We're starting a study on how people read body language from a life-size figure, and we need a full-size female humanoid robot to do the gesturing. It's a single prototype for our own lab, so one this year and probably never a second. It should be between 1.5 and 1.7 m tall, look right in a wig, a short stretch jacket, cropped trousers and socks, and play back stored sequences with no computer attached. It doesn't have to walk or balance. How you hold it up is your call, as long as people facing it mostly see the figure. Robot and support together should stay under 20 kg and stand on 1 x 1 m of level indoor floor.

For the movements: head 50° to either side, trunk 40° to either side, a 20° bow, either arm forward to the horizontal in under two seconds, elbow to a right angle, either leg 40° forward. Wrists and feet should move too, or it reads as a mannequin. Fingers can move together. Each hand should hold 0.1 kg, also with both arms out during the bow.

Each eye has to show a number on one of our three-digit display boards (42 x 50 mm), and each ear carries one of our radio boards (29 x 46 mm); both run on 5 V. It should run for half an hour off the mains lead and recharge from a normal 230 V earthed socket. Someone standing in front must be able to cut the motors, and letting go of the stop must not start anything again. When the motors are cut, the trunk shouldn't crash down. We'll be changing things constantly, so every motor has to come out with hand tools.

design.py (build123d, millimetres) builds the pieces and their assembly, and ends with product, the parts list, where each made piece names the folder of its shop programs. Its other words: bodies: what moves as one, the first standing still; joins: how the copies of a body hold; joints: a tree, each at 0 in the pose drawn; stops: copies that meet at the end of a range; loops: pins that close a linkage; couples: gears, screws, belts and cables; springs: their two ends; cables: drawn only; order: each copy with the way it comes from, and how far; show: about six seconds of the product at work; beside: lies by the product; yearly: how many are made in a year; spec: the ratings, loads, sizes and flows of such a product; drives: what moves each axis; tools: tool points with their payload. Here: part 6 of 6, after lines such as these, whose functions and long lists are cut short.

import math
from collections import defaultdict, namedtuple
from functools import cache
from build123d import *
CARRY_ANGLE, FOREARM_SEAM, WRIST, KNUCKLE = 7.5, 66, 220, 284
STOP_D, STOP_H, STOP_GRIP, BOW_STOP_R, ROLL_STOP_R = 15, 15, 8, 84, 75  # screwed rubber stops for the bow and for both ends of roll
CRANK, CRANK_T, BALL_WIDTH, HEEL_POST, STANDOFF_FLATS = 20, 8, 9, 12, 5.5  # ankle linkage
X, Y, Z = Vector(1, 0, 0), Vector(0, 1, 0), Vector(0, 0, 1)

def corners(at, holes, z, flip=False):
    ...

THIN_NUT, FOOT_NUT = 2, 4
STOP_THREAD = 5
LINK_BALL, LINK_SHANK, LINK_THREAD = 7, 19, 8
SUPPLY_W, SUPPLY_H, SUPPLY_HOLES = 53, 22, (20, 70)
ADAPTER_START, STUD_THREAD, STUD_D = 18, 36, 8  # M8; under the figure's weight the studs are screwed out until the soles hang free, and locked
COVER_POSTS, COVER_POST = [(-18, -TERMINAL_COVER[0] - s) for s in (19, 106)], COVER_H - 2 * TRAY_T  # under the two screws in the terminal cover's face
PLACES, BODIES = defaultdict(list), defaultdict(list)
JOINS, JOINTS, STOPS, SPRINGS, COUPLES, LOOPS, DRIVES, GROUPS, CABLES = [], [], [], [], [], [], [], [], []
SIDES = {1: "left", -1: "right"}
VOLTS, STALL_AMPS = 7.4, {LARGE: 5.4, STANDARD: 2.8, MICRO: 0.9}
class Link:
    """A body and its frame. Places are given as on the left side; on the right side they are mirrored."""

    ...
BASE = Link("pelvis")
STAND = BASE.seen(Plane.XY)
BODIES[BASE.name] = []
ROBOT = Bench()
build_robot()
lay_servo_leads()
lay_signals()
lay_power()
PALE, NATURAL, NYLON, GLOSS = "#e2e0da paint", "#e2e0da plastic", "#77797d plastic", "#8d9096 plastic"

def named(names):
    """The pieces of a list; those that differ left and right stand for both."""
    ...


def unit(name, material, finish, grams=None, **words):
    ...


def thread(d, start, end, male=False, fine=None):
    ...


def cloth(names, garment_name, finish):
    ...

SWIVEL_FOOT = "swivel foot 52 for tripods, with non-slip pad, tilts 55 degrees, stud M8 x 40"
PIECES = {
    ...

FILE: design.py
    "Rubber stop": unit(f"rubber buffer {STOP_D} x {STOP_H} M4, one tapped hole, type E", "rubber NR", "black rubber", 5, threads=[thread(4, Z * 0, Z * -STOP_THREAD)]),
    **{name: unit(f"hexagon standoff M3 x {length:g}, female-female, {STANDOFF_FLATS} across flats, brass", "brass C360", "brass", threads=[thread(3, Z * z, Z * length / 2) for z in (0, length)])
       for name, length in (("Heel post", HEEL_POST), ("Cover post", COVER_POST))},
    "Cable tie": unit("cable tie 2.5 x 100 with screw eye", "PA6", "black plastic"),
    "Lead tie": unit("cable tie 2.5 x 100, nylon, 80 N", "PA6", "#cfcfcf plastic", flexible=True),
    "Earth lug": unit("bare ring terminal 2.5 mm2, M4", "copper", "tin"),
    "Ankle bush": unit("flanged plain bush 4 x 5.5 x 4", "acetal (POM)", "black plastic"),
    "Ball link eye": unit("ball link M4, bore 3", "PA6", "black plastic", threads=[thread(4, Z * LINK_SHANK, Z * LINK_THREAD)]),
    "Ball link ball": unit("ball link M4, bore 3", "brass C360", "brass"),
    "Battery": unit("lithium-ion battery pack 7.4 V 9 Ah 45 A, six 18650 cells of 15 A with protection board and thermistor", "PVC", "#1f4fa0 plastic", 300),
    "Controller": unit("microcontroller board Arduino Mega 2560, 5 V 0.3 W", "FR4", "#12606c plastic", 37),
    "Eye display": unit("three-digit LED display module 5 V 0.2 W", "FR4", "#26272a plastic", 9),
    "Eye digits": unit("three-digit LED display module 5 V 0.2 W", "acrylic", "#e8e8e8 plastic"),
    "Ear module": unit("radio module 5 V 0.2 W", "FR4", "#18181a plastic", 4),
    "Ear module shield": unit("radio module 5 V 0.2 W", "nickel silver", "#e0e0e0 plastic"),
    "Display driver": unit("display driver board 5 V 0.1 W", "FR4", "#3c4a44 plastic", 9),
    "Supply": unit("enclosed lithium-ion charger 230 V to 8.4 V 4 A, constant current and voltage with cut-off, thermistor input, reverse block, fused", "galvanised steel DX51D", "#303134 paint", 280,
                   threads=[thread(3, p.origin, p.origin + Z * 8) for p in corners(Plane.XY, SUPPLY_HOLES, 0)]),
    "Stop button": unit("emergency stop button 16 mm, latching, 24 V 3 A", "PA6", "#c0281e plastic", 18, threads=[thread(16, Z * 0, Z * -9.5, True, fine=1)]),
    **{f"Stop pendant {part}": unit("emergency stop station 68 x 68, 40 mm head, 1 NC, with gland", material, finish, grams)
       for part, material, finish, grams in (("box", "ABS", "yellow plastic", 110), ("head", "PA6", "#c0281e plastic", 28))},
    "Power button": unit("latching push switch 16 mm, 24 V 3 A", "stainless steel 304", "stainless steel", 14, threads=[thread(16, Z * 0, Z * -9.5, True, fine=1)]),
    "Start button": unit("momentary push switch 16 mm, 24 V 3 A", "stainless steel 304", "stainless steel", 14, threads=[thread(16, Z * 0, Z * -9.5, True, fine=1)]),
    "Button nut": unit("panel nut M16 x 1", "brass C360", "nickel", threads=[thread(16, Z * 0, Z * 3, fine=1)]),
    "Mains plug": unit("mains plug CEE 7/7 with cord, 250 V 16 A", "TPE", "#55565a plastic", 45),
    "Stand foot": unit(SWIVEL_FOOT, "PA6", "black plastic"),
    "Stand foot pad": unit(SWIVEL_FOOT, "rubber NBR", "black rubber"),
    "Stand foot stud": unit(SWIVEL_FOOT, "mild steel S235", "zinc steel", threads=[thread(STUD_D, Z * (ADAPTER_START + STUD_THREAD), Z * (ADAPTER_START - FOOT_NUT - 0.5), True)]),
    **cloth("Jacket, Jacket collar, Jacket facing, Jacket shoulder, Jacket sleeve head, Jacket sleeve, Jacket cuff, Sleeve hem", "short stretch jacket", GLOSS),
    **cloth("Trousers, Trousers waistband, Trousers hip, Trousers top, Trousers leg, Trousers cuff, Trousers hem", "cropped stretch trousers", GLOSS),
    **cloth("Jacket zip, Trousers zip", "zip fastener", "#cfcfcf plastic"),
    **{name: unit("adhesive tape 13 wide", "PVC", "#f2f1ec plastic", flexible=True) for name in named("Upper tape, Middle tape, Lower tape")},
    **cloth("Sock, Sock cuff", "ankle sock", "#f6f6f4 plastic"),
    "Wig": unit("bob wig", "fabric", "#e8e4d8 plastic", 130, flexible=True),
}


def pose(both_sides=(), seconds=1.3, **trunk):
    """A move of the show. Each limb joint is given as (name, left, right)."""
    move = {f"{side} {name}": value for name, *values in both_sides for side, value in zip(SIDES.values(), values)}
    return {"move": {**move, **{name.replace("_", " "): value for name, value in trunk.items()}}, "seconds": seconds}

SHOW = [
    pose([("shoulder pitch", 20, 75), ("shoulder roll", 15, 35), ("arm twist", 20, -30), ("elbow", 70, 85), ("forearm twist", 50, -60), ("fingers", 35, -15), ("hip pitch", 0, 15)],
         waist_yaw=-25, neck_yaw=-35, neck_roll=10),
    pose([("shoulder pitch", 75, 20), ("shoulder roll", 45, 15), ("arm twist", -30, 20), ("elbow", 85, 70), ("forearm twist", -60, 50), ("fingers", -15, 35), ("hip pitch", 0, 40), ("hip roll", 0, 6)],
         waist_yaw=25, waist_roll=8, neck_yaw=40, neck_roll=-10, neck_pitch=-12),
    pose([("hip roll", 0, 0), ("thigh twist", 0, 10), ("knee", 0, 40), ("ankle pitch", 0, -20), ("ankle roll", 0, 10)], 0.8, waist_yaw=0, waist_roll=-8, neck_yaw=0, neck_roll=0),
    pose([("hip pitch", 38, 20), ("hip roll", 6, 0), ("thigh twist", 0, 0), ("knee", 0, 0), ("ankle pitch", 0, 0), ("ankle roll", 0, 0), ("shoulder pitch", 30, 30), ("shoulder roll", 60, 60), ("elbow", 25, 25)], waist_roll=0),
    pose([("hip pitch", 38, 0), ("hip roll", 0, 0), ("thigh twist", 10, 0), ("knee", 40, 0), ("ankle pitch", -20, 0), ("ankle roll", 10, 0)], 0.8, waist_pitch=20, neck_pitch=18),
    pose([(name, 0, 0) for name in ("thigh twist", "knee", "ankle pitch", "ankle roll", "arm twist", "forearm twist", "fingers")], 0.8, waist_pitch=0, neck_pitch=0),
    pose([(name, 0, 0) for name in ("hip pitch", "shoulder pitch", "shoulder roll", "elbow")]),
]

product = {
    "name": "Full-size female humanoid robot prototype",
    "yearly": 1,
    "pieces": PIECES,
    "bodies": dict(BODIES),
    "joins": JOINS,
    "joints": JOINTS,
    "stops": STOPS,
    "springs": SPRINGS,
    "couples": COUPLES,
    "loops": LOOPS,
    "drives": DRIVES,
    "tools": [{"on": f"Palm {SIDES[side]}-1", "at": Link("forearm", side).point(-16, 0, -KNUCKLE + 15), "payload_kg": 0.1} for side in SIDES],
    # Mains: 230 V from the plug to the fused charger on the stand. The cord's earth goes to its terminal, and by a wire of its own to the tray's stud.
    # Charging: 8.4 V, 4 A (0.44 C), by the four-core cable and a 5 A fuse. The pack's thermistor reaches the charger by the other cable, through
    #   a contact of the latch, so that charging rests while the motors are on. Both cables and the buttons' lead unplug at the back of the pelvis.
    # Leg rail: 25 A fuse, relay, XT60 and 4 mm2 to the leg servo board, I2C 0x41, 21 A at rated torque: hip pitch and roll, thigh twist, knee
    #   and two ankle cranks of each leg, and the waist's three.
    # Arm rail: 20 A fuse, relay, XT60 and 2.5 mm2 to the arm servo board, I2C 0x40, 15 A at rated torque: shoulder pitch and roll, arm twist
    #   and elbow of each arm, the neck's three, and 6 V, 3 A, for the four micro servos of forearms and fingers.
    # Each servo has its own driver and potentiometer, a three-wire lead of 0.5 mm2, a latched 6.5 A socket, and a resettable fuse that opens if it stalls.
    # Logic rail: 5.1 V, 2 A, from the power board's converter, which holds it down to a flat pack, behind a 2 A fuse and the power button. The relay
    #   coils hang on it directly and the bus behind a diode, so a USB lead in the controller cannot hold the motors on. The six-wire bus carries it past
    #   both servo boards to the controller; four more wires go on to the display driver, which feeds the two eye displays and the two ear modules.
    # Gauge: a converter on the power board, I2C 0x68, gives the controller the pack's voltage. At 6.8 V it ends the sequence, lets the limbs down and
    #   drops the latch by RUN, upon which charging starts again.
    # Stop: the start button latches both relays. The stop on the stand, the stop on the pendant, which is in series with it by a two-core lead, or the
    #   power button drops them, and releasing it restarts nothing. RUN tells the controller. The pulse generators hang on the motor rails and come up
    #   with their outputs off, so it wakes the servos one at a time.
    # There are no brakes and no fans: unpowered, the limbs hang, and the trunk stays on its balancer or settles on the waist's rubber stops.
    "cables": CABLES,
    "beside": ["Stop pendant box-1", "Stop pendant head-1"],
    "order": GROUPS + ROBOT.steps,
    "show": SHOW,
    "spec": {"grams": 16000, "volts": VOLTS},
}
